**Hand-over note: hollow reducer for a robot joint**

I visited a builder of six-axis industrial robots. Its new arm needs a hollow two-stage cycloidal (RV) reducer, 2,000 a year. The cables run through the joint, so the motor sits beside it. The arm's castings, motor and controller settings are fixed. The builder fits motor, brake and covers on its own line.

**Duty**
- 490 N m at 15 rpm, up to 50 rpm, and 2,450 N m in an emergency stop.
- 32.54 to 1 from the hollow input to the output, housing held.
- 1,764 N m of tilting moment and 11,760 N of thrust.
- Backlash under 1 arcmin at the output.
- 6,000 hours at the rated load.

**Room and use**
- At most 250 mm across, 180 mm high and 22 kg.
- A 28 mm cable bundle passes through and must not touch anything that turns at input speed.
- The joint works in any attitude. Grease must reach neither cables nor link.
- Fitters must be able to lift the input gear out by hand without opening the rest.

**What it must fit** (heights from the link's face)
- Robot casting: a 222 H7 socket, 10 mm deep, with its floor at 68 mm. The floor has sixteen M8 threads on a 208 mm circle and an 8 mm pin midway between two of them. The casting closes the input side.
- Link: ISO 9409-1-125-6-M10, with an 80 mm spigot 7 mm high. More holes can be drilled on its bolt circle. The link's boss is 190 mm across and 7 mm high, and the housing bolts' heads lie around it.
- Motor: 1.5 kW, 7.2 N m. Its pinion has 20 teeth of module 2 at 20 degrees, 98 mm from the joint's axis and between 92 and 102 mm high.
- The robot's upper bearing, 55 mm bore, carries the input from 113 mm up. Its seal runs on a 54 mm track between 140 and 150 mm.

# The design

## What reaches each stage

The pinion and the 98 mm centre distance fix the input wheel at 2 x 98 / 2 - 20 = 78 teeth. The motor then gives 7.2 x 78 / 20 = 28 N m at the input. The rated load needs 490 / 32.54 / 0.85 = 17.7 N m, with 85% efficiency assumed.

An emergency stop is five times the rated load, or 89 N m at the input. It sizes the shafts, teeth and screws. The rated load sizes the bearings.

## Gearing around a hole

A 28 mm bundle wants a 31 mm bore. A tube of 36 mm outside then runs inside an input shaft of 40 mm bore. The small wheel around that shaft has 61 teeth of module 1.25. It drives two spur gears of 37 teeth, whose cranks stand 61.25 mm from the axis.

The cranks turn faster than the input, and the cycloid stage makes up for it: 52 pins give 1 + 52 x 37 / 61 = 32.54. Both tooth numbers are odd, so two identical gears opposite each other mesh in the same position. One crank and one gear design therefore serve both sides.

| Choice | Taken | Alternative | Why it loses |
|---|---|---|---|
| Cranks | two, with six posts | three, with six posts | Load per crank falls from 4.0 to 2.7 kN, but nine openings leave 5.9 mm between windows instead of 10.9, and a third bore must match |
| Main bearings | back to back | face to face | The load centres are 111 mm apart instead of 187, so tilting puts 15.9 kN on each bearing instead of 9.4 |
| Input gear | two pieces, pressed and keyed | one piece | The 160 mm wheel stands 4.5 mm above the small one and blocks hob and grinding wheel |
| Cable path | tube turning with the output | bare input shaft | The cables would touch a bore turning at up to 1,627 rpm |

## Discs, pins and 1 arcmin

Two discs of 51 lobes run half a turn apart, so their orbiting masses oppose each other. The throw is 1.3 mm on a 90 mm pin radius, and 52 x 1.3 / 90 = 0.75. At 1.0 the lobes would come to cusps, while a smaller throw raises the force. Here it is 237 N m / 67.6 mm = 3.5 kN on each disc at the rated load.

Each crank's roller set sees half of that turning with the crank, plus 233 N m / 122.5 mm = 1.9 kN of torque load. That makes about 3.7 kN once a turn, before the pins' radial part.

No affordable band on lobes and seats holds the backlash by itself. Pins therefore come in grades 0.001 mm apart, from 5.988 to 6 mm, and the grade that just runs free is fitted. Pins and rollers then leave 0.4 to 0.75 arcmin. The spur teeth have 0.05 mm of play, and 0.05 / 23.1 / 52 is about 0.15 arcmin. Splines add 0.05.

## A cage through the discs

The output carrier has six 30 mm posts, which pass through 36 mm windows in the discs. The discs orbit by 1.3 mm, so 1.7 mm stays free. A plate closes the cage, and both ends of each crank run in it.

Half the torque crosses from plate to posts: 1,225 N m / 61.25 mm = 20 kN in an emergency stop. Four M10 screws of class 12.9 clamp with about 147 kN (73.5 N m / 0.2 / 10 mm each), which holds 22 kN at a friction of 0.15. Thrust takes away 11.8 kN of clamping, which leaves 20.3 kN, and tilting sends another 9.4 kN across the joint, so friction alone does not hold all three at once. Two 10 mm dowels could carry the whole force at about 130 MPa, or 190 MPa with tilting.

At the link, six M10 screws would need 44 kN each to hold 2,450 N m by friction. Ten need 26 kN, so four threads are added to the standard six.

The crank's thinnest place is the 10.2 mm neck under its spline. With 27 N m in an emergency stop it sees 130 MPa of shear and about 165 MPa of bending.

## Materials and processes at 2,000 a year

| Piece | Material | Process | What it asks of the shape |
|---|---|---|---|
| Pin housing | 42CrMo4 | forged ring, turned, seats ground | seats under half round, open to the wheel |
| Ring pins | 100Cr6 | cropped from wire, hardened, ground | plain cylinder |
| Output carrier, carrier plate | cast steel | sand-cast, machined, ground as a pair | dowels that fit one way only |
| Cycloid discs | 16MnCr5 | forged, milled, carburised, ground | holes to screw them down |
| Crankshafts | 16MnCr5 | turned, hobbed, carburised, ground | centre holes, run-outs |
| Spur gears | 16MnCr5 | turned, broached, hobbed, carburised, ground | timing marks |
| Centre gear shaft | 16MnCr5 | turned from tube, hobbed, carburised, ground | small wheel free at both ends |
| Large wheel | 16MnCr5 | forged, turned, hobbed, carburised, ground | keyway |
| Preload rings, gear sleeves | C45 | turned; the ring also hardened and ground | plain faces, graded lengths |
| Cable tube, tube flange | C45 | turned from tube | hardened seal track on the tube |
| Main shim | spring steel | laser-cut | graded thickness |

Lobes, pin seats, gear teeth and the cranks' splines are form-ground last. On the carburised pieces this also removes the distortion of hardening.

## Bearings, seals and cables

The main bearings, 164 x 192 x 17, are built to order. Their outer rings also shut in the pins, and their inner rings shut in the discs. The cranks run in 30202 tapered bearings, and the discs on 24 x 32 roller sets. The input gear stands in a 6811 ball bearing, whose outer ring slides into the plate.

One lip seal closes the output. A second runs between hub and cable tube, at up to 2.9 m/s (35 mm, 1,577 rpm). An O-ring seals the tube's flange, and a gland in the housing's top face takes another under the robot's casting. The tube stands 3 mm above the spinning hub, and both cable mouths are rounded to 1 mm.

## Assembly and service

1. The carrier takes the lower main bearing, the lower cups and the dowels. The housing goes over it.
2. Cranks, rollers and discs are joined on the bench and lowered over the posts. The pins follow.
3. The plate goes on with its shim and the upper main bearing, and is screwed down.
4. Upper cups, preload rings and circlips go in, then sleeves and spur gears with both marks pointing the same way.
5. The output seal, input gear, cable tube and tube seal finish the unit.

The input gear lifts out by hand. Two M8 threads jack the plate off when the shim must be changed.

## Check against the brief

| Target | Verdict |
|---|---|
| 32.54 to 1 | met |
| 490 N m from the given motor | met: 17.7 N m needed, 28 available |
| 2,450 N m | to be tested; with thrust and tilting added, the plate needs its dowels as well as friction, and each roller set sees about 18.5 kN (5 x 3.7) |
| 1,764 N m tilting, 11,760 N thrust | to be tested; the bearing maker must confirm the rating |
| 50 rpm | to be tested; the 20-tooth pinion must then turn at 6,345 rpm, which the motor has to allow; that is 3.2 times the speed at which 7.2 N m makes 1.5 kW, so the builder must confirm it, or give up either the fixed motor or the 50 rpm |
| Backlash under 1 arcmin | to be tested; at most 0.95 on paper |
| 6,000 hours | to be tested; the roller sets carry up to about 3.7 kN at 780 rpm, which as a steady load asks for a dynamic rating of 20 kN; their maker must confirm it, with the pins' radial part included |
| 250 x 180 mm | met: 222.5 x 159 mm |
| 22 kg | to be weighed; estimated at 17.7 to 19.5 kg |
| 28 mm bundle, kept off fast parts | met inside the reducer: 31 mm bore, in a tube that turns with the output; above the hub the robot must guide the cables |
| Grease kept in, any attitude | to be tested |
| Input gear out by hand | met: its 72 mm bearing has at least 0.01 mm of play in the plate and passes between the spur gears, 73.75 mm apart |
| Casting, link, pinion, upper bearing and seal | met in size: 222 h7 pilot with its face at 68 mm, 80 H7 recess with 8 mm free for the 7 mm spigot, bolt heads 195 mm across inside, round the 190 mm boss, wheel teeth from 93.5 to 100 mm, 55 mm seat from 113 mm, 54 mm track from 137 to 155 mm; the two holes for locating pins still need a fit |

Weak spots:
- Backlash has almost no reserve. It rests on crank bores placed within 0.005 mm and on discs measured and matched in pairs.
- Behind the chamfers, only 1.4 mm of wall stands between the housing's bolt holes and the O-ring gland, and 2 mm between them and the seal bore, so the holes have no counterbores.
- The reducer can be driven backwards, so the joint needs the robot's brake.

design.py (build123d, millimetres) builds the pieces and their assembly, and ends with product, the parts list, where each made piece names the folder of its shop programs. Its other words: bodies: what moves as one, the first standing still; joins: how the copies of a body hold; joints: a tree, each at 0 in the pose drawn; lifts_off: kept on by its weight, or free to be pulled out; loops: pins that close a linkage; couples: gears, screws, belts and cables; order: each copy with the way it comes from, and how far; show: about six seconds of the product at work; stands: false if it is held, hung or bolted down; mounted: what a wall, door or bench holds; part_of: the larger machine; yearly: how many are made in a year; spec: the ratings, loads, sizes and flows of such a product; tolerances: datums, sizes and fits that matter, by piece. Part 1 of 2:

FILE: design.py
"""Hollow two-stage cycloidal (RV) reducer for a robot joint: 490 N m, 32.54 to 1."""

from math import acos, cos, degrees, hypot, pi, radians, sin, tan

from build123d import *


# ---- Edges and fits
EDGE = 0.5  # lead-in and broken edge
RIM_EDGE = 1
TIGHT = 0.01  # k5 to m5 journal in a bearing's ring
WHEEL_GRIP, TUBE_GRIP, DOWEL_GRIP = 0.06, 0.05, 0.02  # press fits
DRILL_POINT = 140
ROOT_R = 1  # at the shoulders of hardened pieces
SEAT_ROOT_R = 0.5  # behind a tapered bearing or a seal
MARK_D, MARK_DEPTH = 3, 1  # timing marks
MOUTH_R = 1  # where the cables leave the tube

# ---- Gearing
PRESSURE_ANGLE = 20
BACKLASH, WHEEL_BACKLASH = 0.025, 0.06  # off the ground teeth of small wheel and spur gears, and of the large wheel
WHEEL_MODULE, WHEEL_TEETH = 2, 78
STAGE_MODULE, SUN_TEETH, SPUR_TEETH = 1.25, 61, 37
WHEEL_TIP_D = WHEEL_MODULE * (WHEEL_TEETH + 2)
SUN_TIP_D = STAGE_MODULE * (SUN_TEETH + 2)
SPUR_TIP_D = STAGE_MODULE * (SPUR_TEETH + 2)
CRANK_R = STAGE_MODULE * (SUN_TEETH + SPUR_TEETH) / 2
CRANK_ANGLES = (0, 180)
CARRIER_ANGLE = -16
PINS, PIN_CIRCLE_R, PIN_D, PIN_L = 52, 90, 6, 21.8
PIN_PLAY = 0.006  # the middle grade; grades 0.001 apart, from 5.988 to 6, set the mesh at assembly
LOBES = PINS - 1
THROW = 1.3
LOBE_SHIFT, LOBE_SWELL = 0.02, 0.017  # drawn in and thickened again: a seated pin has 0.002 on the flanks and 0.009 at tips and troughs
RATIO = 1 + PINS * SPUR_TEETH / SUN_TEETH

# ---- Accuracy of the gearing; lobes, pin seats, teeth and splines are form-ground last, by a gear grinder. Each figure is the whole band or zone
LOBE_PROFILE, LOBE_RA = 0.004, 0.4  # the rim, from the raceways
PIN_POSITION = 0.004  # each pin seat, from the main bearing seats; the smaller grades of pin leave room for it and for the lobes' band
MAIN_POSITION = 0.007  # the housing's two bearing seats to each other
PITCH_SIZE = 0.006  # radius of the pin circle and of the rim, which the pins' grade takes up
BORE_POSITION, THROW_POSITION = 0.005, 0.004  # crank bores and raceways; eccentrics
SPACING_MATCH, THROW_MATCH = 0.003, 0.002  # a pair of discs is picked to its carrier's crank spacing, and a crank to its fellow's throw
GEAR_GRADE, GEAR_RUNOUT = 5, 0.015  # ISO 1328
TIMING = 0.06  # degrees, from eccentrics to spline and from spline to spur teeth
# Backlash at the output, in arcmin: pins and rollers, picked so that the unit just runs free, 0.4 to 0.75; spur teeth 0.15; splines 0.05.

# ---- Bought bearings and seals
MAIN_BORE, MAIN_OD, MAIN_W, MAIN_OUTER_W = 164, 192, 17, 14  # built to order by a bearing maker
MAIN_LAND_D = 173
MAIN_BALL_D, MAIN_BALLS = 9.5, 48
TAPER_BORE, TAPER_OD, TAPER_W, CONE_W, CUP_W = 15, 35, 11.75, 11, 10  # ISO 355 bearing 30202
TAPER_ROLLERS = 13
TAPER_W_BAND, MAIN_W_UNDER = 0.05, 0.05  # ordered closer than P5: these widths set the cranks' height, and so the room of the roller cages
ECCENTRIC_D, ROLLER_D, ROLLER_L, ROLLERS = 24, 4, 9, 18  # built to order by a bearing maker
ROLLER_EDGE = 0.3
ROLLER_PLAY = 0.006  # set by the rollers' grade; more than the two matches leave together
WASHER_ID, WASHER_OD, WASHER_T = 16, 29, 1  # thrust washer AS 1629, which clears the journal's root
CENTRE_BORE, CENTRE_OD, CENTRE_W, CENTRE_CORNER = 55, 72, 9, 0.3  # ISO 15 bearing 6811
SEAL_BORE, SEAL_OD, SEAL_W = 175, 195, 10
TUBE_END_D, TUBE_SEAL_OD, TUBE_SEAL_W = 35, 47, 7  # DIN 3760 seal 35 x 47 x 7
SEAL_SUNK, TUBE_SEAL_SUNK = 0.3, 1  # the seals lie this far inside their bores
ORING_BORE, ORING_CORD = 53, 2.5
RACE_PLAY = 0.01  # the preloaded bearings are drawn with this play
MAIN_SEAT_D, CUP_SEAT_D = MAIN_OD - 0.03, TAPER_OD - 0.01  # about N6 and M6
CENTRE_SEAT_D = CENTRE_OD + 0.02  # G6: the centre gear slides into mesh by hand
OUTPUT_LEAD, OUTPUT_LEAD_L, TUBE_LEAD, TUBE_LEAD_L = 1.5, 3, 0.7, 2  # tapers that open the seals' lips

# ---- Pin housing
HOUSING_D, HOUSING_H = 222.5, 64
PILOT_D, PILOT_L = 222, 11
RELIEF_D, RELIEF_W = 221.5, 3
PIN_RING_W = 22
PIN_RING_D = 2 * PIN_CIRCLE_R + 1  # the seats are a little under half round, so that a form wheel enters them
PIN_RING_TOP = HOUSING_H - MAIN_OUTER_W
PIN_RING_FOOT = PIN_RING_TOP - PIN_RING_W
BOLTS, BOLT_CIRCLE_R, BOLT_HOLE_D = 16, 104, 9  # for M8 bolts
CLOCK_HOLE_D, CLOCK_HOLE_L, CLOCK_ANGLE = 8, 10, 180 / BOLTS
GLAND_D, GLAND_H = 196.2, 1.15  # inside the bolts, for an O-ring 192 x 1.5 under the robot's flange, which closes the grease chamber

# ---- Heights in the product
# The robot's link meets the output face with a boss at least 7 high and at most 190 across, which clears the housing bolts' heads and washers.
HOUSING_Z = 4  # the output face stands proud
DISCS_Z, DISCS_TOP = HOUSING_Z + PIN_RING_FOOT, HOUSING_Z + PIN_RING_TOP
DISC_GAP = 0.1
PLATE_GAP, CARRIER_GAP = 0.5, 2.5  # the plate and the carrier's cast floor stand back from the discs
PLATE_Z, PLATE_TOP = DISCS_TOP + PLATE_GAP, 79
SPUR_Z, CRANK_TOP = 80.5, 90
SUN_Z, NECK_Z, WHEEL_Z, WHEEL_TOP, COLLAR_TOP = 80, 89, 93.5, 100, 112
HUB_Z = COLLAR_TOP + 1  # the shoulder keeps the robot's bearing off the collar
HUB_STEP_Z, HUB_TOP = 136.5, 156

# ---- Output carrier; its face has the recess, pin hole and threads of ISO 9409-1-125-6-M10, and four more threads
FLANGE_H = DISCS_Z - MAIN_W
CARRIER_H = DISCS_Z - CARRIER_GAP
RECESS_D, RECESS_H, HOLLOW_D = 80, 16, 57
OUTPUT_R, OUTPUT_THREAD, OUTPUT_THREAD_L = 62.5, 10, 16
OUTPUT_ANGLES = (30, 60, 90, 120, 150, 210, 240, 270, 300, 330)
OUTPUT_PIN_D, OUTPUT_PIN_L = 10, 10
POST_D, POST_FILLET = 30, 2  # milled
SCREW_ANGLES, DOWEL_ANGLES = (45, 135, 225, 315), (90, 270)
POST_ANGLES = sorted(SCREW_ANGLES + DOWEL_ANGLES)
SCREW_D, SCREW_L, POST_THREAD_L = 10, 30, 20
DOWEL_D, DOWEL_L, DOWEL_DEPTH = 10, 30, 15
DOWELS_Y = (CRANK_R, 3 - CRANK_R)  # one stands off its post's middle: the plate goes back only as it was ground with the carrier
CUP_Z = DISCS_Z - WASHER_T - TAPER_W
CUP_RELIEF_D, CUP_RELIEF_H = 29, 2
TUBE_SCREWS, TUBE_SCREW_R, TUBE_SCREW_D, TUBE_SCREW_L, TUBE_THREAD_L = 6, 33.5, 4, 10, 8
PITCH = {4: 0.7, 8: 1.25, 10: 1.5}  # ISO 261 coarse threads
TAP_ROOM = 3  # pitches drilled past a blind thread

# ---- Carrier plate, main shim and the cranks' preload
PLATE_D, PLATE_H = 168, PLATE_TOP - PLATE_Z
SHIM_OD, SHIM_ID, SHIM_T = PLATE_D, MAIN_BORE + 0.4, 0.5  # the grade is chosen at assembly
PLATE_SHOULDER = DISCS_TOP + MAIN_W + SHIM_T - PLATE_Z
PLATE_BORE_D, PLATE_RECESS_D, PLATE_RECESS_H = 67, 80, 10
SCREW_HOLE_D, SCREW_HEAD_HOLE_D, SCREW_HEAD_HOLE_H = 11, 18, 11
JACK_THREAD, JACK_R = 8, CRANK_R + 11  # two screws here bear on the dowels' posts and lift the plate off
UPPER_CUP_TOP = DISCS_TOP + WASHER_T + TAPER_W
PRELOAD_OD, PRELOAD_ID, PRELOAD_T = 34.9, 29, 6.25  # the grade is chosen at assembly
BORE_CLIP_T, BORE_GROOVE_D, BORE_GROOVE_W = 1.5, 37, 1.6  # DIN 472 35 x 1.5, groove 37 H12 x 1.6 H13
BORE_CLIP_Z = UPPER_CUP_TOP + PRELOAD_T

# ---- Cycloid disc
DISC_T = (PIN_RING_W - 3 * DISC_GAP) / 2
DISC_BORE_D, WINDOW_D = 72, 36
CLAMP_HOLE_D, CLAMP_HOLE_R, CLAMP_ANGLES = 6.6, 75, (22.5, 157.5, 202.5, 337.5)  # for screwing it down to cut the lobes
DISC_MARK_ANGLE = 67.5  # the marks of the two discs stand half a turn apart
DISC_RACE_D, DISC_RACE_EDGE = ECCENTRIC_D + 2 * ROLLER_D, 0.3

# ---- Crankshaft, sleeve and spur gear
CRANK_Z = DISCS_Z - WASHER_T - CONE_W
CRANK_L = CRANK_TOP - CRANK_Z
ECCENTRIC_FOOT = DISCS_Z - CRANK_Z
ECCENTRIC_TOP = ECCENTRIC_FOOT + PIN_RING_W
CORE_D, WAIST_W, WAIST_EDGE = 20.5, 1, 0.1  # the grinding wheel runs out between the eccentrics; the rollers stay clear of this edge
ECCENTRIC_W = (PIN_RING_W - WAIST_W) / 2
CENTRE_HOLE_D = 3  # the crank is ground between centres
DRIVER_D, DRIVER_R, DRIVER_L = 2, 4.5, 3  # a hole in the foot, in line with the eccentrics, clocks it for hobbing and grinding
SPLINE_MODULE, SPLINE_TEETH, SPLINE_SHIFT = 1, 12, 0.375  # an involute spline with the gear hob's 20 degree flanks
SPLINE_TIP_D = SPLINE_MODULE * (SPLINE_TEETH + 2 + 2 * SPLINE_SHIFT)
SPLINE_MINOR_D, SPLINE_MAJOR_D = 11.8, 15
SPLINE_PLAY = 0.005  # the crank's spline is ground to suit the hardened gears
SPUR_T = 5.5
SPUR_MARK_R = 15  # on the line where a spline tooth and a gear tooth agree; both marks point the same way
SPLINE_FOOT = SPUR_Z - CRANK_Z
JOURNAL_TOP = ECCENTRIC_TOP + WASHER_T + CONE_W + 1
RUNOUT_D, RUNOUT_CONE = 10.2, 2.5  # the hob runs out under the spline
CRANK_TIP_D, SHAFT_CLIP_T, SHAFT_GROOVE_D, SHAFT_GROOVE_W = 14, 1, 13.4, 1.1  # the tip takes DIN 471 14 x 1, whose groove, 13.4 h11 x 1.1 H13
GROOVE_FOOT = SPLINE_FOOT + SPUR_T + 0.1  # end play of the gear
SLEEVE_Z = DISCS_TOP + WASHER_T + CONE_W
SLEEVE_OD, SLEEVE_ID, SLEEVE_L = 19, 15.1, SPUR_Z - SLEEVE_Z  # grades 0.1 apart set the gear's end play

# ---- Centre gear: the large wheel is a piece of its own so that the hob can cut the small one
SHAFT_Z = PLATE_TOP - CENTRE_W
SHAFT_BORE_D, WHEEL_SEAT_D = 40, 60
HUB_D, HUB_TRACK_D = 55, 54  # for the robot's bearing (55 k6) and shaft seal
NECK_D, COLLAR_D = 77.5, 83
KEY_W, KEY_H, KEY_L, KEY_SUNK, KEYWAY_DEPTH = 8, 7, 18, 4, 3.3  # DIN 6885 A 8 x 7
KEY_GRIP, KEY_ROOT_R = 0.03, 0.5  # P9 seat
KEY_ANGLE, KEY_Z = 90, (NECK_Z + COLLAR_TOP) / 2

# ---- Cable tube and its flange
TUBE_D, TUBE_BORE_D, TUBE_END_L = 36, 31, 13
TUBE_PROUD = 3  # the mouth keeps the cables off the spinning hub
TUBE_FLANGE_D, TUBE_FLANGE_T, SPIGOT_L, SPIGOT_PLAY = 76, 4, 10, 0.03  # the spigot is 57 f7
TUBE_SCREW_HOLE_D = 4.5
ORING_GROOVE_W = 3.4
TUBE_FLANGE_Z = RECESS_H - TUBE_FLANGE_T
TUBE_STOP = 2
TUBE_Z = TUBE_FLANGE_Z + TUBE_STOP
TUBE_L = HUB_TOP + TUBE_PROUD - TUBE_Z


class Radius(float):
    """Marks a corner as rounded; a plain number there is a chamfer."""


# ---- Turned outlines, from the foot up: (diameter, height, chamfer or radius)
SEAL_SEAT_L, TUBE_SEAL_Z = SEAL_W + SEAL_SUNK, HUB_TOP - TUBE_SEAL_SUNK - TUBE_SEAL_W
HOUSING_OUTSIDE = [
    (HOUSING_D, 0, RIM_EDGE), (HOUSING_D, HOUSING_H - PILOT_L - RELIEF_W),
    (RELIEF_D, HOUSING_H - PILOT_L - RELIEF_W + EDGE), (RELIEF_D, HOUSING_H - PILOT_L - EDGE),
    (PILOT_D, HOUSING_H - PILOT_L), (PILOT_D, HOUSING_H, RIM_EDGE)]
HOUSING_INSIDE = [
    (SEAL_OD, 0, RIM_EDGE), (SEAL_OD, SEAL_SEAT_L), (MAIN_SEAT_D, SEAL_SEAT_L, EDGE), (MAIN_SEAT_D, PIN_RING_FOOT),
    (PIN_RING_D, PIN_RING_FOOT), (PIN_RING_D, PIN_RING_TOP), (MAIN_SEAT_D, PIN_RING_TOP),
    (MAIN_SEAT_D, HOUSING_H - GLAND_H, 0.3), (GLAND_D, HOUSING_H - GLAND_H), (GLAND_D, HOUSING_H)]
CARRIER_OUTSIDE = [
    (SEAL_BORE - 2 * OUTPUT_LEAD, 0), (SEAL_BORE, OUTPUT_LEAD_L), (SEAL_BORE, FLANGE_H, EDGE),
    (MAIN_BORE + TIGHT, FLANGE_H), (MAIN_BORE + TIGHT, CARRIER_H, RIM_EDGE)]
CARRIER_INSIDE = [(RECESS_D, 0, RIM_EDGE), (RECESS_D, RECESS_H), (HOLLOW_D, RECESS_H, RIM_EDGE), (HOLLOW_D, CARRIER_H, RIM_EDGE)]
PLATE_OUTSIDE = [
    (MAIN_BORE + TIGHT, 0, 0.3), (MAIN_BORE + TIGHT, PLATE_SHOULDER), (PLATE_D, PLATE_SHOULDER, 0.3), (PLATE_D, PLATE_H, EDGE)]
PLATE_INSIDE = [
    (PLATE_RECESS_D, 0, EDGE), (PLATE_RECESS_D, PLATE_RECESS_H), (PLATE_BORE_D, PLATE_RECESS_H, EDGE),
    (PLATE_BORE_D, PLATE_H - CENTRE_W), (CENTRE_SEAT_D, PLATE_H - CENTRE_W), (CENTRE_SEAT_D, PLATE_H, EDGE)]
LOWER_JOURNAL = [(TAPER_BORE + TIGHT, 0, EDGE), (TAPER_BORE + TIGHT, ECCENTRIC_FOOT, Radius(SEAT_ROOT_R))]
UPPER_JOURNAL = [
    (TAPER_BORE + TIGHT, ECCENTRIC_TOP, Radius(SEAT_ROOT_R)), (TAPER_BORE + TIGHT, JOURNAL_TOP), (RUNOUT_D, JOURNAL_TOP + RUNOUT_CONE),
    (RUNOUT_D, SPLINE_FOOT - RUNOUT_CONE), (SPLINE_TIP_D, SPLINE_FOOT),
    (SPLINE_TIP_D, GROOVE_FOOT), (SHAFT_GROOVE_D, GROOVE_FOOT),
    (SHAFT_GROOVE_D, GROOVE_FOOT + SHAFT_GROOVE_W), (CRANK_TIP_D, GROOVE_FOOT + SHAFT_GROOVE_W), (CRANK_TIP_D, CRANK_L, EDGE)]
CENTRE_HOLE_L = CENTRE_HOLE_D / 2 / tan(radians(30))
CENTRE_HOLES = [(CENTRE_HOLE_D, 0), (0, CENTRE_HOLE_L), (0, CRANK_L - CENTRE_HOLE_L), (CENTRE_HOLE_D, CRANK_L)]
SPUR_OUTSIDE = [(SPUR_TIP_D, 0, 0.3), (SPUR_TIP_D, SPUR_T, 0.3)]
SPUR_INSIDE = [(SPLINE_MINOR_D, 0, 0.3), (SPLINE_MINOR_D, SPUR_T, 0.3)]
SHAFT_OUTSIDE = [(d, z - SHAFT_Z, *edge) for d, z, *edge in [
    (CENTRE_BORE + TIGHT, SHAFT_Z, EDGE), (CENTRE_BORE + TIGHT, PLATE_TOP, Radius(CENTRE_CORNER)),
    (WHEEL_SEAT_D, PLATE_TOP), (WHEEL_SEAT_D, SUN_Z, Radius(SEAT_ROOT_R)),
    (SUN_TIP_D, SUN_Z, EDGE), (SUN_TIP_D, NECK_Z, EDGE), (WHEEL_SEAT_D + WHEEL_GRIP, NECK_Z, Radius(ROOT_R)),
    (WHEEL_SEAT_D + WHEEL_GRIP, HUB_Z, EDGE), (HUB_D + TIGHT, HUB_Z, Radius(ROOT_R)),
    (HUB_D + TIGHT, HUB_STEP_Z), (HUB_TRACK_D, HUB_STEP_Z + EDGE), (HUB_TRACK_D, HUB_TOP, RIM_EDGE)]]
SHAFT_INSIDE = [(d, z - SHAFT_Z, *edge) for d, z, *edge in [
    (SHAFT_BORE_D, SHAFT_Z, RIM_EDGE), (SHAFT_BORE_D, TUBE_SEAL_Z),
    (TUBE_SEAL_OD, TUBE_SEAL_Z, Radius(SEAT_ROOT_R)), (TUBE_SEAL_OD, HUB_TOP, EDGE)]]
WHEEL_OUTSIDE = [(d, z - NECK_Z, *edge) for d, z, *edge in [
    (NECK_D, NECK_Z, EDGE), (NECK_D, WHEEL_Z, Radius(ROOT_R)), (WHEEL_TIP_D, WHEEL_Z, EDGE), (WHEEL_TIP_D, WHEEL_TOP, EDGE),
    (COLLAR_D, WHEEL_TOP, Radius(ROOT_R)), (COLLAR_D, COLLAR_TOP, EDGE)]]
WHEEL_INSIDE = [(WHEEL_SEAT_D, 0, RIM_EDGE), (WHEEL_SEAT_D, COLLAR_TOP - NECK_Z, EDGE)]
ORING_Z = TUBE_FLANGE_T + SPIGOT_L / 2
TUBE_FLANGE_OUTSIDE = [
    (TUBE_FLANGE_D, 0, EDGE), (TUBE_FLANGE_D, TUBE_FLANGE_T, EDGE), (HOLLOW_D - SPIGOT_PLAY, TUBE_FLANGE_T),
    (HOLLOW_D - SPIGOT_PLAY, ORING_Z - ORING_GROOVE_W / 2), (ORING_BORE, ORING_Z - ORING_GROOVE_W / 2),
    (ORING_BORE, ORING_Z + ORING_GROOVE_W / 2), (HOLLOW_D - SPIGOT_PLAY, ORING_Z + ORING_GROOVE_W / 2),
    (HOLLOW_D - SPIGOT_PLAY, TUBE_FLANGE_T + SPIGOT_L, EDGE)]
TUBE_FLANGE_INSIDE = [
    (TUBE_BORE_D, 0, Radius(MOUTH_R)), (TUBE_BORE_D, TUBE_STOP), (TUBE_END_D, TUBE_STOP), (TUBE_END_D, TUBE_FLANGE_T + SPIGOT_L, EDGE)]
TUBE_OUTSIDE = [
    (TUBE_END_D + TUBE_GRIP, 0, EDGE), (TUBE_END_D + TUBE_GRIP, TUBE_END_L), (TUBE_D, TUBE_END_L + EDGE),
    (TUBE_D, TUBE_L - TUBE_END_L - EDGE), (TUBE_END_D, TUBE_L - TUBE_END_L),
    (TUBE_END_D, TUBE_L - TUBE_LEAD_L), (TUBE_END_D - 2 * TUBE_LEAD, TUBE_L)]
TUBE_INSIDE = [(TUBE_BORE_D, 0, EDGE), (TUBE_BORE_D, TUBE_L, Radius(MOUTH_R))]
SLEEVE_OUTSIDE, SLEEVE_INSIDE = ([(d, 0, 0.3), (d, SLEEVE_L, 0.3)] for d in (SLEEVE_OD, SLEEVE_ID))
PRELOAD_OUTSIDE, PRELOAD_INSIDE = ([(d, 0, 0.3), (d, PRELOAD_T, 0.3)] for d in (PRELOAD_OD, PRELOAD_ID))
PIN_OUTSIDE = [(PIN_D - PIN_PLAY, 0, 0.3), (PIN_D - PIN_PLAY, PIN_L, 0.3)]
ECCENTRIC_OUTSIDE = [(ECCENTRIC_D - ROLLER_PLAY, 0, 0.3), (ECCENTRIC_D - ROLLER_PLAY, ECCENTRIC_W, WAIST_EDGE)]
POST_OUTSIDE = [(POST_D, CARRIER_H), (POST_D, PLATE_Z, EDGE)]
DISC_INSIDE = [(DISC_BORE_D, 0, EDGE), (DISC_BORE_D, DISC_T, EDGE)]


def polar(r, angle):
    return r * cos(radians(angle)), r * sin(radians(angle))


def on_circle(r, angles, z=0):
    return [(*polar(r, angle), z) for angle in angles]


def chamfered(corners):
    """The points of a closed outline with its chamfers laid in; rounded corners keep their radius."""
    points = []
    for k, (d, z, *edge) in enumerate(corners):
        if not edge or isinstance(edge[0], Radius):
            points.append((d, z, *edge))
            continue
        for to_d, to_z, *_ in (corners[k - 1], corners[(k + 1) % len(corners)]):
            share = edge[0] / hypot((to_d - d) / 2, to_z - z)
            points.append((d + (to_d - d) * share, z + (to_z - z) * share))
    return points


def half_section(outside, inside=None):
    """The half section of a turned piece, in the XZ plane; solid if it has no inside."""
    inside = inside or [(0, outside[0][1]), (0, outside[-1][1])]
    points = chamfered(outside + inside[::-1])
    face = Face(Wire.make_polygon([(d / 2, 0, z) for d, z, *_ in points]))
    for d, z, radius in (point for point in points if len(point) == 3):
        face = face.fillet_2d(radius, [face.vertices().sort_by_distance((d / 2, 0, z))[0]])
    return face


def plain(d, length, edge=0.0):
    return [(d, 0, edge), (d, length, edge)] if edge else [(d, 0), (d, length)]


def drilled(d, depth, mouth=EDGE, thread=0, thread_l=0):
    """The solid of a blind hole from z = 0 down: chamfer, thread, full diameter and the drill's point."""
    top = thread or d
    steps = [(thread / 2, -thread_l), (d / 2, -thread_l)] if thread else []
    point = depth + d / 2 / tan(radians(DRILL_POINT / 2))
    outline = [(0, 0), (top / 2 + mouth, 0), (top / 2, -mouth), *steps, (d / 2, -depth), (0, -point)]
    return Solid.revolve(Face(Wire.make_polygon([(r, 0, z) for r, z in outline])), 360, Axis.Z)


def tap_drill(thread, length):
    """Diameter and depth of the hole for a blind thread."""
    return thread - PITCH[thread], length + TAP_ROOM * PITCH[thread]


def tapped(thread, length):
    return drilled(*tap_drill(thread, length), mouth=0.3, thread=thread, thread_l=length)


def flank(module, teeth, r, shift=0, backlash=BACKLASH):
    """Half the angle, in degrees, of an involute tooth at the radius r."""
    angle = radians(PRESSURE_ANGLE)
    base_r = module * teeth / 2 * cos(angle)
    roll = acos(min(base_r / r, 1))
    thickness = module * (pi / 2 + 2 * shift * tan(angle)) - backlash
    return degrees(thickness / (module * teeth) + tan(angle) - angle - tan(roll) + roll)


def tooth_gaps(module, teeth, shift=0, backlash=BACKLASH):
    """The gaps that a hob leaves, with round roots; a tooth stands on +X."""
    root_r = module * (teeth / 2 + shift - 1.25)
    radii = [root_r + module * rise for rise in (0.3, 0.7, 1.2, 1.8, 2.35)]
    side = [(r, 180 / teeth - flank(module, teeth, r, shift, backlash)) for r in radii]
    left, right = ([Vector(polar(r, way * half)) for r, half in side] for way in (1, -1))
    outside = Vector(radii[-1] + module, 0)
    gap = Face(Wire([
        Edge.make_three_point_arc(right[0], (root_r, 0), left[0]), Edge.make_spline(left),
        Edge.make_line(left[-1], outside), Edge.make_line(outside, right[-1]), Edge.make_spline(right[::-1])]))
    return [gap.rotate(Axis.Z, 360 * (k + 0.5) / teeth) for k in range(teeth)]


def hub_flanks(steps=20):
    """The involute flanks of the splined hole, each a run of points, in their order round it."""
    foot, tip = SPLINE_MINOR_D / 2 - 0.1, SPLINE_MAJOR_D / 2
    radii = [foot + (tip - foot) * k / steps for k in range(steps + 1)]
    return [[polar(r, 360 * k / SPLINE_TEETH + way * flank(SPLINE_MODULE, SPLINE_TEETH, r, SPLINE_SHIFT, -SPLINE_PLAY)) for r in radii[::-way]]
            for k in range(SPLINE_TEETH) for way in (-1, 1)]


def hub_spline():
    """The section of the broach for the splined hole."""
    flanks = [[Vector(place) for place in run] for run in hub_flanks()]
    return Face(Wire([edge for run, following in zip(flanks, flanks[1:] + flanks[:1])
                      for edge in (Edge.make_spline(run), Edge.make_line(run[-1], following[0]))]))


def lobe(t):
    """Point and direction of the disc's rim, t lobes on from the trough on +X: a shortened epicycloid less the pin's radius."""
    a, r = 2 * pi * t / LOBES, PIN_CIRCLE_R - LOBE_SHIFT
    x, y = r * cos(a) - THROW * cos(PINS * a), r * sin(a) - THROW * sin(PINS * a)
    dx, dy = -r * sin(a) + THROW * PINS * sin(PINS * a), r * cos(a) - THROW * PINS * cos(PINS * a)
    dx, dy = dx / hypot(dx, dy), dy / hypot(dx, dy)
    inward = PIN_D / 2 - LOBE_SWELL
    return (x - inward * dy, y + inward * dx), (dx, dy)


def disc_rim():
    one = Edge.make_spline([Vector(lobe(k / 40 - 0.5)[0]) for k in range(41)])
    return Face(Wire([one.rotate(Axis.Z, 360 * k / LOBES) for k in range(LOBES)]))


# ---- Made pieces
def make_pin_housing():
    with BuildPart() as housing:
        revolve(half_section(HOUSING_OUTSIDE, HOUSING_INSIDE), Axis.Z)
        with BuildSketch(Plane.XY.offset(PIN_RING_FOOT)):  # pin seats
            with PolarLocations(PIN_CIRCLE_R, PINS):
                Circle(PIN_D / 2)
        extrude(amount=PIN_RING_W, mode=Mode.SUBTRACT)
        for face in (Plane.XY.offset(HOUSING_H), Plane(origin=(0, 0, 0), x_dir=(1, 0, 0), z_dir=(0, 0, -1))):
            with Locations(face), PolarLocations(BOLT_CIRCLE_R, BOLTS):
                CounterSinkHole(BOLT_HOLE_D / 2, BOLT_HOLE_D / 2 + 0.3, HOUSING_H, 90)
        with Locations(on_circle(BOLT_CIRCLE_R, [CLOCK_ANGLE], HOUSING_H)):
            add(drilled(CLOCK_HOLE_D, CLOCK_HOLE_L, 0.3), mode=Mode.SUBTRACT)
    return housing.part


def make_ring_pin():
    with BuildPart() as pin:
        revolve(half_section(PIN_OUTSIDE), Axis.Z)
    return pin.part


def make_output_carrier():
    with BuildPart() as carrier:
        revolve(half_section(CARRIER_OUTSIDE, CARRIER_INSIDE), Axis.Z)
        with BuildPart(mode=Mode.PRIVATE) as post:
            revolve(half_section(POST_OUTSIDE), Axis.Z)
        with Locations(on_circle(CRANK_R, POST_ANGLES)):
            add(post.part)
        rims = carrier.edges().filter_by(GeomType.CIRCLE).filter_by(lambda edge: abs(edge.radius - POST_D / 2) < 0.01)
        fillet(rims.group_by(Axis.Z)[0], POST_FILLET)
        with Locations(on_circle(CRANK_R, SCREW_ANGLES, PLATE_Z)):
            add(tapped(SCREW_D, POST_THREAD_L), mode=Mode.SUBTRACT)
        with Locations([(0, y, PLATE_Z) for y in DOWELS_Y]):
            add(drilled(DOWEL_D - DOWEL_GRIP, DOWEL_DEPTH + 1), mode=Mode.SUBTRACT)
        with Locations(on_circle(CRANK_R, CRANK_ANGLES, CARRIER_H)):  # seats of the lower tapered bearings
            CounterBoreHole(CUP_RELIEF_D / 2, CUP_SEAT_D / 2, CARRIER_H - CUP_Z, CARRIER_H - CUP_Z + CUP_RELIEF_H)
            Cone(CUP_SEAT_D / 2, CUP_SEAT_D / 2 + EDGE, EDGE, align=(Align.CENTER, Align.CENTER, Align.MAX), mode=Mode.SUBTRACT)
        with Locations(on_circle(OUTPUT_R, OUTPUT_ANGLES)):  # output face
            add(tapped(OUTPUT_THREAD, OUTPUT_THREAD_L), rotation=(180, 0, 0), mode=Mode.SUBTRACT)
        with Locations((OUTPUT_R, 0, 0)):
            add(drilled(OUTPUT_PIN_D, OUTPUT_PIN_L), rotation=(180, 0, 0), mode=Mode.SUBTRACT)
        with Locations((0, 0, RECESS_H)), PolarLocations(TUBE_SCREW_R, TUBE_SCREWS):
            add(tapped(TUBE_SCREW_D, TUBE_THREAD_L), rotation=(180, 0, 0), mode=Mode.SUBTRACT)
    return carrier.part


def make_carrier_plate():
    groove_top = BORE_CLIP_Z + BORE_CLIP_T - PLATE_Z
    with BuildPart() as plate:
        revolve(half_section(PLATE_OUTSIDE, PLATE_INSIDE), Axis.Z)
        with Locations(on_circle(CRANK_R, CRANK_ANGLES, PLATE_H)):  # seats of the upper tapered bearings
            CounterSinkHole(CUP_SEAT_D / 2, CUP_SEAT_D / 2 + EDGE, PLATE_H, 90)
        with BuildSketch(Plane.XY.offset(groove_top)):  # circlip grooves
            with Locations(on_circle(CRANK_R, CRANK_ANGLES)):
                Circle(BORE_GROOVE_D / 2)
        extrude(amount=-BORE_GROOVE_W, mode=Mode.SUBTRACT)
        with Locations(on_circle(CRANK_R, SCREW_ANGLES, PLATE_H)):
            CounterBoreHole(SCREW_HOLE_D / 2, SCREW_HEAD_HOLE_D / 2, SCREW_HEAD_HOLE_H, PLATE_H)
        for face in (Plane.XY.offset(PLATE_H), Plane(origin=(0, 0, 0), x_dir=(1, 0, 0), z_dir=(0, 0, -1))):
            with Locations(face), Locations([(0, y * face.y_dir.Y) for y in DOWELS_Y]):
                CounterSinkHole(DOWEL_D / 2, DOWEL_D / 2 + EDGE, PLATE_H, 90)
        with Locations(on_circle(JACK_R, DOWEL_ANGLES, PLATE_H)):  # jacking threads
            CounterSinkHole(JACK_THREAD / 2, JACK_THREAD / 2 + 0.3, PLATE_H, 90)
    return plate.part


def make_main_shim():
    with BuildPart() as shim:
        with BuildSketch():
            Circle(SHIM_OD / 2)
            Circle(SHIM_ID / 2, mode=Mode.SUBTRACT)
        extrude(amount=SHIM_T)
    return shim.part


def make_cycloid_disc():
    with BuildPart() as disc:
        extrude(disc_rim(), DISC_T, dir=(0, 0, 1))  # form-ground after hardening
        for face in (Plane.XY.offset(DISC_T), Plane(origin=(0, 0, 0), x_dir=(1, 0, 0), z_dir=(0, 0, -1))):
            with Locations(face):
                CounterSinkHole(DISC_BORE_D / 2, DISC_BORE_D / 2 + EDGE, DISC_T, 90)
                with Locations(on_circle(CRANK_R, CRANK_ANGLES)):  # raceways of the roller sets
                    CounterSinkHole(DISC_RACE_D / 2, DISC_RACE_D / 2 + DISC_RACE_EDGE, DISC_T, 90)
                with Locations(on_circle(CRANK_R, POST_ANGLES)):  # windows for the posts
                    CounterSinkHole(WINDOW_D / 2, WINDOW_D / 2 + EDGE, DISC_T, 90)
        with Locations(on_circle(CLAMP_HOLE_R, CLAMP_ANGLES, DISC_T)):
            Hole(CLAMP_HOLE_D / 2, DISC_T)
        with Locations(on_circle(CLAMP_HOLE_R, [DISC_MARK_ANGLE], DISC_T)):
            Hole(MARK_D / 2, DISC_T)
    return disc.part


def make_crankshaft():
    with BuildPart() as crank:
        core = [(CORE_D, ECCENTRIC_FOOT), (CORE_D, ECCENTRIC_TOP)]
        revolve(half_section(LOWER_JOURNAL + core + UPPER_JOURNAL, CENTRE_HOLES), Axis.Z)
        with Locations((0, 0, (ECCENTRIC_FOOT + ECCENTRIC_TOP) / 2)):  # waist
            Torus(CORE_D / 2, WAIST_W / 2, mode=Mode.SUBTRACT)
        with BuildPart(mode=Mode.PRIVATE) as eccentric:
            revolve(half_section(ECCENTRIC_OUTSIDE), Axis.Z)
        with Locations(Pos(THROW, 0, ECCENTRIC_FOOT), Pos(-THROW, 0, ECCENTRIC_TOP) * Rot(180, 0, 0)):
            add(eccentric.part)
        with Locations((DRIVER_R, 0, 0)):
            add(drilled(DRIVER_D, DRIVER_L, 0.2), rotation=(180, 0, 0), mode=Mode.SUBTRACT)
        with BuildSketch(Plane.XY.offset(SPLINE_FOOT - RUNOUT_CONE)):
            add(tooth_gaps(SPLINE_MODULE, SPLINE_TEETH, SPLINE_SHIFT, 0))
        extrude(amount=CRANK_L - SPLINE_FOOT + RUNOUT_CONE, mode=Mode.SUBTRACT)
    return crank.part


def make_spur_gear():
    with BuildPart() as gear:
        revolve(half_section(SPUR_OUTSIDE, SPUR_INSIDE), Axis.Z)
        with BuildSketch():
            add(tooth_gaps(STAGE_MODULE, SPUR_TEETH))
            add(hub_spline())
        extrude(amount=SPUR_T, mode=Mode.SUBTRACT)
        with Locations((SPUR_MARK_R, 0, SPUR_T)):
            Hole(MARK_D / 2, MARK_DEPTH)
    return gear.part


def make_gear_sleeve():
    with BuildPart() as sleeve:
        revolve(half_section(SLEEVE_OUTSIDE, SLEEVE_INSIDE), Axis.Z)
    return sleeve.part


def make_preload_ring():
    with BuildPart() as ring:
        revolve(half_section(PRELOAD_OUTSIDE, PRELOAD_INSIDE), Axis.Z)
    return ring.part


def make_centre_shaft():
    with BuildPart() as shaft:
        revolve(half_section(SHAFT_OUTSIDE, SHAFT_INSIDE), Axis.Z)
        with BuildSketch(Plane.XY.offset(SUN_Z - SHAFT_Z)):  # small wheel
            add(tooth_gaps(STAGE_MODULE, SUN_TEETH))
        extrude(amount=NECK_Z - SUN_Z, mode=Mode.SUBTRACT)
        key_floor = Plane((*polar(WHEEL_SEAT_D / 2 - KEY_SUNK, KEY_ANGLE), KEY_Z - SHAFT_Z), (0, 0, 1), polar(1, KEY_ANGLE))
        with BuildSketch(key_floor):  # key seat
            SlotOverall(KEY_L, KEY_W - KEY_GRIP)
        cutter = extrude(amount=KEY_H, mode=Mode.PRIVATE)
        add(cutter.fillet(KEY_ROOT_R, cutter.faces().sort_by(Axis(key_floor.origin, key_floor.z_dir))[0].edges()), mode=Mode.SUBTRACT)
    return shaft.part


def make_large_wheel():
    with BuildPart() as wheel:
        revolve(half_section(WHEEL_OUTSIDE, WHEEL_INSIDE), Axis.Z)
        with BuildSketch():
            add(tooth_gaps(WHEEL_MODULE, WHEEL_TEETH, backlash=WHEEL_BACKLASH))
            RectangleRounded(WHEEL_SEAT_D / 2 + KEYWAY_DEPTH, KEY_W, KEY_ROOT_R, align=(Align.MIN, Align.CENTER))  # keyway
        extrude(amount=COLLAR_TOP - NECK_Z, mode=Mode.SUBTRACT)
    return wheel.part


def make_cable_tube():
    with BuildPart() as tube:
        revolve(half_section(TUBE_OUTSIDE, TUBE_INSIDE), Axis.Z)
    return tube.part


def make_tube_flange():
    with BuildPart() as flange:
        revolve(half_section(TUBE_FLANGE_OUTSIDE, TUBE_FLANGE_INSIDE), Axis.Z)
        with Locations((0, 0, TUBE_FLANGE_T)), PolarLocations(TUBE_SCREW_R, TUBE_SCREWS):
            Hole(TUBE_SCREW_HOLE_D / 2, TUBE_FLANGE_T)
    return flange.part


BALL_CIRCLE_R, BALL_Z = (MAIN_BORE + MAIN_OD) / 4, MAIN_OUTER_W / 2 + 1


def make_main_inner_ring():
    low_land = 2 * BALL_CIRCLE_R - MAIN_BALL_D + 0.6
    with BuildPart() as ring:
        revolve(half_section([(low_land, 0, 0.3), (low_land, BALL_Z), (MAIN_LAND_D, BALL_Z), (MAIN_LAND_D, MAIN_W, 0.3)], plain(MAIN_BORE, MAIN_W, EDGE)), Axis.Z)
        with Locations((0, 0, BALL_Z)):
            Torus(BALL_CIRCLE_R, MAIN_BALL_D / 2 + RACE_PLAY, mode=Mode.SUBTRACT)
    return ring.part


def make_main_outer_ring():
    high_land, low_land = 2 * BALL_CIRCLE_R + 3, 2 * BALL_CIRCLE_R + MAIN_BALL_D - 0.6
    with BuildPart() as ring:
        revolve(half_section([(MAIN_OD, 0, RIM_EDGE), (MAIN_OD, MAIN_OUTER_W, 0.3)],
                             [(high_land, 0), (high_land, BALL_Z), (low_land, BALL_Z), (low_land, MAIN_OUTER_W, 0.3)]), Axis.Z)
        with Locations((0, 0, BALL_Z)):
            Torus(BALL_CIRCLE_R, MAIN_BALL_D / 2 + RACE_PLAY, mode=Mode.SUBTRACT)
    return ring.part


def make_main_balls():
    with BuildPart() as balls:
        with BuildSketch(Plane.XY.offset(BALL_Z)):  # cage
            Circle(BALL_CIRCLE_R + 1)
            Circle(BALL_CIRCLE_R - 1, mode=Mode.SUBTRACT)
        extrude(amount=3, both=True)
        with Locations((0, 0, BALL_Z)), PolarLocations(BALL_CIRCLE_R, MAIN_BALLS):
            Sphere(MAIN_BALL_D / 2, rotation=(0, 90, 0))
    return balls.part


CUP_FOOT, CUP_MOUTH_D, CUP_TAPER, ROLLER_TAPER = TAPER_W - CUP_W, 32.5, 13, 2


def make_taper_cup():
    throat = CUP_MOUTH_D - 2 * CUP_W * tan(radians(CUP_TAPER))
    with BuildPart() as cup:
        revolve(half_section([(TAPER_OD, CUP_FOOT, 0.3), (TAPER_OD, TAPER_W, 0.6)], [(CUP_MOUTH_D, CUP_FOOT), (throat, TAPER_W)]), Axis.Z)
    return cup.part


def make_taper_cone():
    length, large_r, lean = 7, 2.5, CUP_TAPER - ROLLER_TAPER
    foot_z = CUP_FOOT + 0.5
    foot_r = CUP_MOUTH_D / 2 - 2 * RACE_PLAY - large_r * cos(radians(lean)) - (foot_z - CUP_FOOT + large_r * sin(radians(lean))) * tan(radians(CUP_TAPER))
    with BuildPart() as cone:
        revolve(half_section([(25, 0, 0.3), (25, 1.5), (23.4, 1.5), (21, CONE_W - 1.5), (21, CONE_W, 0.3)], plain(TAPER_BORE, CONE_W, 0.6)), Axis.Z)
        with Locations((0, 0, foot_z)), PolarLocations(foot_r, TAPER_ROLLERS):
            Cone(large_r, large_r - length * tan(radians(ROLLER_TAPER)), length, rotation=(0, -lean, 0), align=(Align.CENTER, Align.CENTER, Align.MIN))
    return cone.part


def make_roller_set():
    pitch_r = (ECCENTRIC_D + ROLLER_D) / 2 - ROLLER_PLAY / 4
    with BuildPart() as rollers:
        with BuildSketch():  # cage
            Circle(pitch_r + 1.2)
            Circle(pitch_r - 1.2, mode=Mode.SUBTRACT)
        extrude(amount=DISC_T)
        with BuildPart(mode=Mode.PRIVATE) as roller:
            revolve(half_section(plain(ROLLER_D, ROLLER_L, ROLLER_EDGE)), Axis.Z)
        with Locations((0, 0, (DISC_T - ROLLER_L) / 2)), PolarLocations(pitch_r, ROLLERS):
            add(roller.part)
    return rollers.part


def make_thrust_washer():
    with BuildPart() as washer:
        revolve(half_section(plain(WASHER_OD, WASHER_T), plain(WASHER_ID, WASHER_T)), Axis.Z)
    return washer.part


def make_centre_inner_ring():
    with BuildPart() as ring:
        revolve(half_section(plain(CENTRE_BORE + 6, CENTRE_W), plain(CENTRE_BORE, CENTRE_W, CENTRE_CORNER)), Axis.Z)
    return ring.part


def make_centre_outer_ring():
    land, shield = CENTRE_OD - 6, CENTRE_BORE + 6.1
    inside = [(land, 0), (land, EDGE), (shield, EDGE), (shield, CENTRE_W - EDGE), (land, CENTRE_W - EDGE), (land, CENTRE_W)]
    with BuildPart() as ring:
        revolve(half_section(plain(CENTRE_OD, CENTRE_W, CENTRE_CORNER), inside), Axis.Z)
    return ring.part


def make_lip_seal(bore, outside, width):
    """A shaft seal with its closed face on z = 0 and its lip toward the grease."""
    wall = (outside - bore) / 10
    inside = [(bore + 1, 0), (bore + 1.5, 0.3 * width), (bore - 0.2, 0.65 * width), (bore + 1.5, 0.85 * width), (bore + 3 * wall, 0.85 * width),
              (bore + 3 * wall, wall), (outside - 2 * wall, wall), (outside - 2 * wall, width)]
    with BuildPart() as seal:
        revolve(half_section([(outside, 0), (outside, width, 0.7)], inside), Axis.Z)
    return seal.part


def make_output_seal():
    return make_lip_seal(SEAL_BORE, SEAL_OD, SEAL_W)


def make_tube_seal():
    return make_lip_seal(TUBE_END_D, TUBE_SEAL_OD, TUBE_SEAL_W)


def make_o_ring():
    with BuildPart() as ring:
        Torus((ORING_BORE + ORING_CORD) / 2, ORING_CORD / 2)
    return ring.part


def make_bore_circlip():
    r, back, lug_r, gap = BORE_GROOVE_D / 2, 3.4, 2.6, 21
    with BuildPart() as clip:
        with BuildSketch():
            Circle(r)
            with Locations((0.6, 0)):
                Circle(r - back + 0.6, mode=Mode.SUBTRACT)
            Polygon((0, 0), polar(2 * r, -gap), polar(2 * r, gap), align=None, mode=Mode.SUBTRACT)
            with Locations(on_circle(r - 3.7, (-gap - 4, gap + 4))):
                Circle(lug_r)
                Circle(1.25, mode=Mode.SUBTRACT)
        extrude(amount=BORE_CLIP_T)
    return clip.part


def make_shaft_circlip():
    r, back, lug_r, gap = SHAFT_GROOVE_D / 2, 2.1, 1.7, 12
    with BuildPart() as clip:
        with BuildSketch():
            with Locations((-0.4, 0)):
                Circle(r + back - 0.4)
            Circle(r, mode=Mode.SUBTRACT)
            Polygon((0, 0), polar(2 * r, -gap), polar(2 * r, gap), align=None, mode=Mode.SUBTRACT)
            with Locations(on_circle(r + 2.2, (-gap - 4, gap + 4))):
                Circle(lug_r)
                Circle(0.85, mode=Mode.SUBTRACT)
        extrude(amount=SHAFT_CLIP_T)
    return clip.part


def make_cap_screw(d, length, head_d, key):
    """ISO 4762."""
    with BuildPart() as screw:
        revolve(half_section([(d, -length, 0.55), (d, 0), (head_d, 0), (head_d, d, d / 11)]), Axis.Z)
        with BuildSketch(Plane.XY.offset(d)):
            RegularPolygon(key / 2, 6, major_radius=False)
        extrude(amount=-0.55 * d, mode=Mode.SUBTRACT)
    return screw.part


def make_carrier_screw():
    return make_cap_screw(SCREW_D, SCREW_L, 16, 8)


def make_tube_screw():
    return make_cap_screw(TUBE_SCREW_D, TUBE_SCREW_L, 7, 3)


def make_dowel():
    with BuildPart() as dowel:
        revolve(half_section(plain(DOWEL_D, DOWEL_L, 1)), Axis.Z)
    return dowel.part


def make_key():
    with BuildPart() as key:
        with BuildSketch(Plane((0, 0, 0), (0, 0, 1), (1, 0, 0))):
            SlotOverall(KEY_L, KEY_W)
        extrude(amount=KEY_H)
        chamfer(key.faces().filter_by(Axis.X).edges(), KEY_ROOT_R)
    return key.part


# ---- Places
def at(z, x=0, turn=0, over=False):
    """A place on the line of the cranks, turned about its own axis, or upside down."""
    return Rot(0, 0, CARRIER_ANGLE) * Pos(x, 0, z) * Rot(0, 0, turn) * Rot(180 * over, 0, 0)


def around(r, angles, z, over=False):
    return [Rot(0, 0, CARRIER_ANGLE + angle) * Pos(r, 0, z) * Rot(180 * over, 0, 0) for angle in angles]


def evenly(count):
    return [360 * k / count for k in range(count)]

CRANKS_X = (CRANK_R, -CRANK_R)
LOWER_DISC_Z, UPPER_DISC_Z = DISCS_Z + DISC_GAP, DISCS_TOP - DISC_GAP - DISC_T

if __name__ == "__main__":
    pin, disc, crank, spur = make_ring_pin(), make_cycloid_disc(), make_crankshaft(), make_spur_gear()
    main_inner, main_outer, main_balls = make_main_inner_ring(), make_main_outer_ring(), make_main_balls()
    cup, cone, rollers, washer = make_taper_cup(), make_taper_cone(), make_roller_set(), make_thrust_washer()
    sleeve, preload, bore_clip, shaft_clip = make_gear_sleeve(), make_preload_ring(), make_bore_circlip(), make_shaft_circlip()
    screw, tube_screw, dowel = make_carrier_screw(), make_tube_screw(), make_dowel()
    mains = [at(DISCS_Z, over=True), at(DISCS_TOP)]
    tapers = [at(DISCS_Z - WASHER_T, x, over=True) for x in CRANKS_X] + [at(DISCS_TOP + WASHER_T, x) for x in CRANKS_X]
    assembly = Compound(children=[
        at(HOUSING_Z) * make_pin_housing(),  # Pin housing-1
        *[place * pin for place in around(PIN_CIRCLE_R + PIN_PLAY / 2, evenly(PINS), (DISCS_Z + DISCS_TOP - PIN_L) / 2)],  # Ring pin
        at(HOUSING_Z + SEAL_SUNK) * make_output_seal(),  # Output seal-1
        *[place * main_outer for place in mains],  # Main bearing outer ring
        *[place * main_balls for place in mains],  # Main bearing balls
        *[place * main_inner for place in mains],  # Main bearing inner ring
        at(0) * make_output_carrier(),  # Output carrier-1
        at(PLATE_Z) * make_carrier_plate(),  # Carrier plate-1
        at(DISCS_TOP + MAIN_W) * make_main_shim(),  # Main shim-1
        *[at(PLATE_Z - DOWEL_DEPTH) * Pos(0, y) * dowel for y in DOWELS_Y],  # Dowel
        *[place * screw for place in around(CRANK_R, SCREW_ANGLES, PLATE_TOP - SCREW_HEAD_HOLE_H)],  # Carrier screw
        at(LOWER_DISC_Z, THROW) * disc,  # Cycloid disc-1
        at(UPPER_DISC_Z, -THROW, 180) * disc,  # Cycloid disc-2
        *[at(CRANK_Z, x) * crank for x in CRANKS_X],  # Crankshaft
        *[at(z, x + throw) * rollers for z, throw in ((LOWER_DISC_Z, THROW), (UPPER_DISC_Z, -THROW)) for x in CRANKS_X],  # Roller set
        *[at(z, x) * washer for z in (DISCS_Z - WASHER_T, DISCS_TOP) for x in CRANKS_X],  # Thrust washer
        *[place * cup for place in tapers],  # Crank bearing cup
        *[place * cone for place in tapers],  # Crank bearing cone
        *[at(UPPER_CUP_TOP, x) * preload for x in CRANKS_X],  # Preload ring
        *[at(BORE_CLIP_Z, x, 90) * bore_clip for x in CRANKS_X],  # Bore circlip
        *[at(SLEEVE_Z, x) * sleeve for x in CRANKS_X],  # Gear sleeve
        *[at(SPUR_Z, x) * spur for x in CRANKS_X],  # Spur gear
        *[at(CRANK_Z + GROOVE_FOOT + SHAFT_GROOVE_W - SHAFT_CLIP_T, x, 90) * shaft_clip for x in CRANKS_X],  # Shaft circlip
        at(SHAFT_Z) * make_centre_outer_ring(),  # Centre bearing outer ring-1
        at(SHAFT_Z) * make_centre_inner_ring(),  # Centre bearing inner ring-1
        at(SHAFT_Z) * make_centre_shaft(),  # Centre gear shaft-1
        at(NECK_Z, turn=KEY_ANGLE) * make_large_wheel(),  # Large wheel-1
        at(KEY_Z, turn=KEY_ANGLE) * Pos(WHEEL_SEAT_D / 2 - KEY_SUNK, 0, 0) * make_key(),  # Key-1
        at(TUBE_FLANGE_Z) * make_tube_flange(),  # Tube flange-1
        at(TUBE_Z) * make_cable_tube(),  # Cable tube-1
        at(TUBE_FLANGE_Z + ORING_Z) * make_o_ring(),  # O-ring-1
        *[place * tube_screw for place in around(TUBE_SCREW_R, evenly(TUBE_SCREWS), TUBE_FLANGE_Z, over=True)],  # Tube screw
        at(HUB_TOP - TUBE_SEAL_SUNK, over=True) * make_tube_seal(),  # Tube seal-1
    ])


def copies(name, *numbers):
    return [f"{name}-{k}" for k in numbers]


def every(name, count):
    return copies(name, *range(1, count + 1))


def point(x, z):
    return [*polar(x, CARRIER_ANGLE), z]


def crank_set(k):
    return [f"Crankshaft-{k}", f"Spur gear-{k}", f"Gear sleeve-{k}", f"Shaft circlip-{k}",
            *copies("Crank bearing cone", k, k + 2), *copies("Thrust washer", k, k + 2), *copies("Roller set", k, k + 2)]


def main_bearing(k):
    return [f"Main bearing {part}-{k}" for part in ("inner ring", "balls", "outer ring")]


def crank_on_bench(k):
    """The lower cone is pressed on while the crank stands on its own end."""
    return {"group": f"crank {k}", "steps": [
        {"put": [f"Crankshaft-{k}"]}, *[from_below([f"{name}-{k}"], 25) for name in ("Roller set", "Thrust washer", "Crank bearing cone")]]}


def from_above(names, travel):
    return {"put": names, "from": UP, "travel": travel}


def from_below(names, travel):
    return {"put": names, "from": DOWN, "travel": travel}


def made(folder, material, finish="polished steel", **more):
    return {"folder": folder, "material": material, "finish": finish, **more}


def bought(name, finish="steel", material="bearing steel 100Cr6", **more):
    return {"bought": name, "finish": finish, "material": material, **more}


def fit(d, z, size, x=0, position=0.02, ra=0.8, y=0):
    """A round seat whose axis lies at x, y."""
    return {"at": [x + d / 2, y, z], "size": size, "position": position, "ra": ra}


def register(d, z, size):
    """The round seat that is a datum."""
    return {"at": [d / 2, 0, z], "size": size, "ra": 0.8}


def level(r, z, band, angle=0):
    """A flat face, plus or minus band from the first datum."""
    return {"at": [*polar(r, angle), z], "place": band}


UP, DOWN = [0, 0, 1], [0, 0, -1]
GEAR_STEEL = "case-hardening steel 16MnCr5"
CARRIER_STEEL = "cast steel"
MAIN_BEARING = f"angular contact ball bearing {MAIN_BORE} x {MAIN_OD} x {MAIN_W}, 40 degrees, P5, inner ring's width +0/-{MAIN_W_UNDER}"  # faces flush within 0.02 on the side of the discs
CRANK_BEARING = f"tapered roller bearing 30202 P5, 15 x 35 x 11.75, width +-{TAPER_W_BAND}"
CENTRE_BEARING = "ball bearing 6811 C3, 55 x 72 x 9"
GENERAL = "ISO 2768-mK"
RATED_NM, PEAK_NM, TILT_NM, THRUST_N, TOP_RPM = 490, 2450, 1764, 11760, 50  # rated at 15 rpm; the peak is that of an emergency stop
TILT_ARM = 200  # from the middle of the main bearings to the load on the robot's link
MOTOR_NM = 28  # what a 1.5 kW servo motor gives at the centre gear through a pinion of 20 teeth

# The reducer is sold bare: motor, pinion, brake, encoder, cables and the hub's upper bearing belong to the robot.
product = {
    "name": "Hollow RV cycloidal reducer for a robot joint",
    "yearly": 2000,
    "part_of": "industrial robot joint",
    "stands": False,
    "mounted": ["Pin housing-1"],
    "pieces": {
        "Pin housing": made("pin_housing", "alloy steel 42CrMo4"),
        "Ring pin": made("ring_pin", "bearing steel 100Cr6"),
        "Output carrier": made("output_carrier", CARRIER_STEEL, "steel"),
        "Carrier plate": made("carrier_plate", CARRIER_STEEL),
        "Main shim": made("main_shim", "spring steel", "blackened steel"),
        "Cycloid disc": made("cycloid_disc", GEAR_STEEL, "steel"),
        "Crankshaft": made("crankshaft", GEAR_STEEL, "steel"),
        "Spur gear": made("spur_gear", GEAR_STEEL, "steel"),
        "Gear sleeve": made("gear_sleeve", "steel C45", "steel"),
        "Preload ring": made("preload_ring", "steel C45", "steel"),
        "Centre gear shaft": made("centre_shaft", GEAR_STEEL),
        "Large wheel": made("large_wheel", GEAR_STEEL),
        "Cable tube": made("cable_tube", "steel C45", "blackened steel"),
        "Tube flange": made("tube_flange", "steel C45", "blackened steel"),
        "Main bearing inner ring": bought(MAIN_BEARING, "polished steel"),
        "Main bearing balls": bought(MAIN_BEARING, "polished steel"),
        "Main bearing outer ring": bought(MAIN_BEARING, "polished steel"),
        "Crank bearing cup": bought(CRANK_BEARING),
        "Crank bearing cone": bought(CRANK_BEARING),
        "Centre bearing inner ring": bought(CENTRE_BEARING),
        "Centre bearing outer ring": bought(CENTRE_BEARING),
        "Roller set": bought("needle roller and cage bearing K 24 x 32 x 11"),
        "Thrust washer": bought("hardened thrust washer AS 1629"),
        "Bore circlip": bought("circlip DIN 472 35 x 1.5", "blackened steel", "spring steel", flexible=True),
        "Shaft circlip": bought("circlip DIN 471 14 x 1", "blackened steel", "spring steel", flexible=True),
        "Output seal": bought("shaft lip seal 175 x 195 x 10", "black rubber", "rubber NBR"),
        "Tube seal": bought("shaft lip seal DIN 3760 A 35 x 47 x 7", "black rubber", "rubber NBR"),
        "O-ring": {"bought": "ORING 53x2.5", "material": "rubber NBR"},
        "Key": bought("parallel key DIN 6885 A 8 x 7 x 18", material="steel C45"),
        "Dowel": bought("hardened dowel pin ISO 8734 10 m6 x 30"),
        "Carrier screw": {"bought": "ISO4762 M10x30", "finish": "blackened steel"},  # class 12.9, 73.5 N m, with thread lock
        "Tube screw": {"bought": "ISO4762 M4x10", "finish": "blackened steel"},  # class 12.9, 3 N m, with thread lock
    },
    # Balls, rollers and ring pins roll at speeds of their own; each is listed with a body that it touches
    "bodies": {
        "housing": ["Pin housing-1", "Output seal-1", *every("Ring pin", PINS), *every("Main bearing outer ring", 2)],
        "carrier": ["Output carrier-1", "Carrier plate-1", "Main shim-1", *every("Main bearing inner ring", 2), *every("Main bearing balls", 2),
                    *every("Dowel", 2), *every("Carrier screw", 4), *every("Crank bearing cup", 4), *every("Preload ring", 2),
                    *every("Bore circlip", 2), "Centre bearing outer ring-1", "Tube flange-1", "Cable tube-1", "O-ring-1", *every("Tube screw", TUBE_SCREWS)],
        "centre gear": ["Centre gear shaft-1", "Large wheel-1", "Key-1", "Centre bearing inner ring-1", "Tube seal-1"],
        "right crank": crank_set(1),
        "left crank": crank_set(2),
        "lower disc": ["Cycloid disc-1"],
        "upper disc": ["Cycloid disc-2"],
    },
    # The tapered bearings' cups are pushed in, so that they can slide to their preload between the carrier's floor and the preload ring.
    "joins": [
        ["Output seal-1", "Pin housing-1", "press"],
        *[[ring, "Pin housing-1", "press"] for ring in every("Main bearing outer ring", 2)],
        ["Main bearing inner ring-1", "Output carrier-1", "press"],
        ["Main bearing inner ring-2", "Carrier plate-1", "press"],
        *[[dowel_, "Output carrier-1", "press"] for dowel_ in every("Dowel", 2)],
        *[[cone_, f"Crankshaft-{k}", "press"] for k in (1, 2) for cone_ in copies("Crank bearing cone", k, k + 2)],
        *[[clip_, "Carrier plate-1", "snap"] for clip_ in every("Bore circlip", 2)],
        *[[f"Shaft circlip-{k}", f"Crankshaft-{k}", "snap"] for k in (1, 2)],
        ["Centre bearing outer ring-1", "Carrier plate-1", "rests"],  # the centre gear lifts out; in use the robot's upper bearing holds it down
        ["Centre bearing inner ring-1", "Centre gear shaft-1", "press"],
        ["Key-1", "Centre gear shaft-1", "press"],
        ["Large wheel-1", "Centre gear shaft-1", "press"],
        ["Tube seal-1", "Centre gear shaft-1", "press"],
        ["Cable tube-1", "Tube flange-1", "press"],
    ],
    "joints": [
        {"name": "output", "type": "hinge", "on": "housing", "moves": "carrier", "at": point(0, DISCS_Z), "axis": UP},
        {"name": "input", "type": "hinge", "on": "carrier", "moves": "centre gear", "at": point(0, PLATE_TOP - CENTRE_W / 2), "axis": UP, "lifts_off": True},
        {"name": "right crank", "type": "hinge", "on": "carrier", "moves": "right crank", "at": point(CRANK_R, DISCS_TOP), "axis": UP},
        {"name": "left crank", "type": "hinge", "on": "carrier", "moves": "left crank", "at": point(-CRANK_R, DISCS_TOP), "axis": UP},
        {"name": "lower disc", "type": "hinge", "on": "right crank", "moves": "lower disc", "at": point(CRANK_R + THROW, LOWER_DISC_Z + DISC_T / 2), "axis": UP},
        {"name": "upper disc", "type": "hinge", "on": "right crank", "moves": "upper disc", "at": point(CRANK_R - THROW, UPPER_DISC_Z + DISC_T / 2), "axis": UP},
    ],
    "loops": [
        {"between": ["lower disc", "left crank"], "at": point(THROW - CRANK_R, LOWER_DISC_Z + DISC_T / 2), "axis": UP},
        {"between": ["upper disc", "left crank"], "at": point(-THROW - CRANK_R, UPPER_DISC_Z + DISC_T / 2), "axis": UP},
    ],
    "couples": [
        {"follows": "right crank", "drive": "input", "ratio": -SUN_TEETH / SPUR_TEETH, "between": ["Spur gear-1", "Centre gear shaft-1"]},
        {"follows": "left crank", "drive": "input", "ratio": -SUN_TEETH / SPUR_TEETH, "between": ["Spur gear-2", "Centre gear shaft-1"]},
        {"follows": "output", "drive": "right crank", "ratio": -1 / PINS, "between": ["Cycloid disc-1", "Ring pin-1"]},  # both discs and all pins
    ],
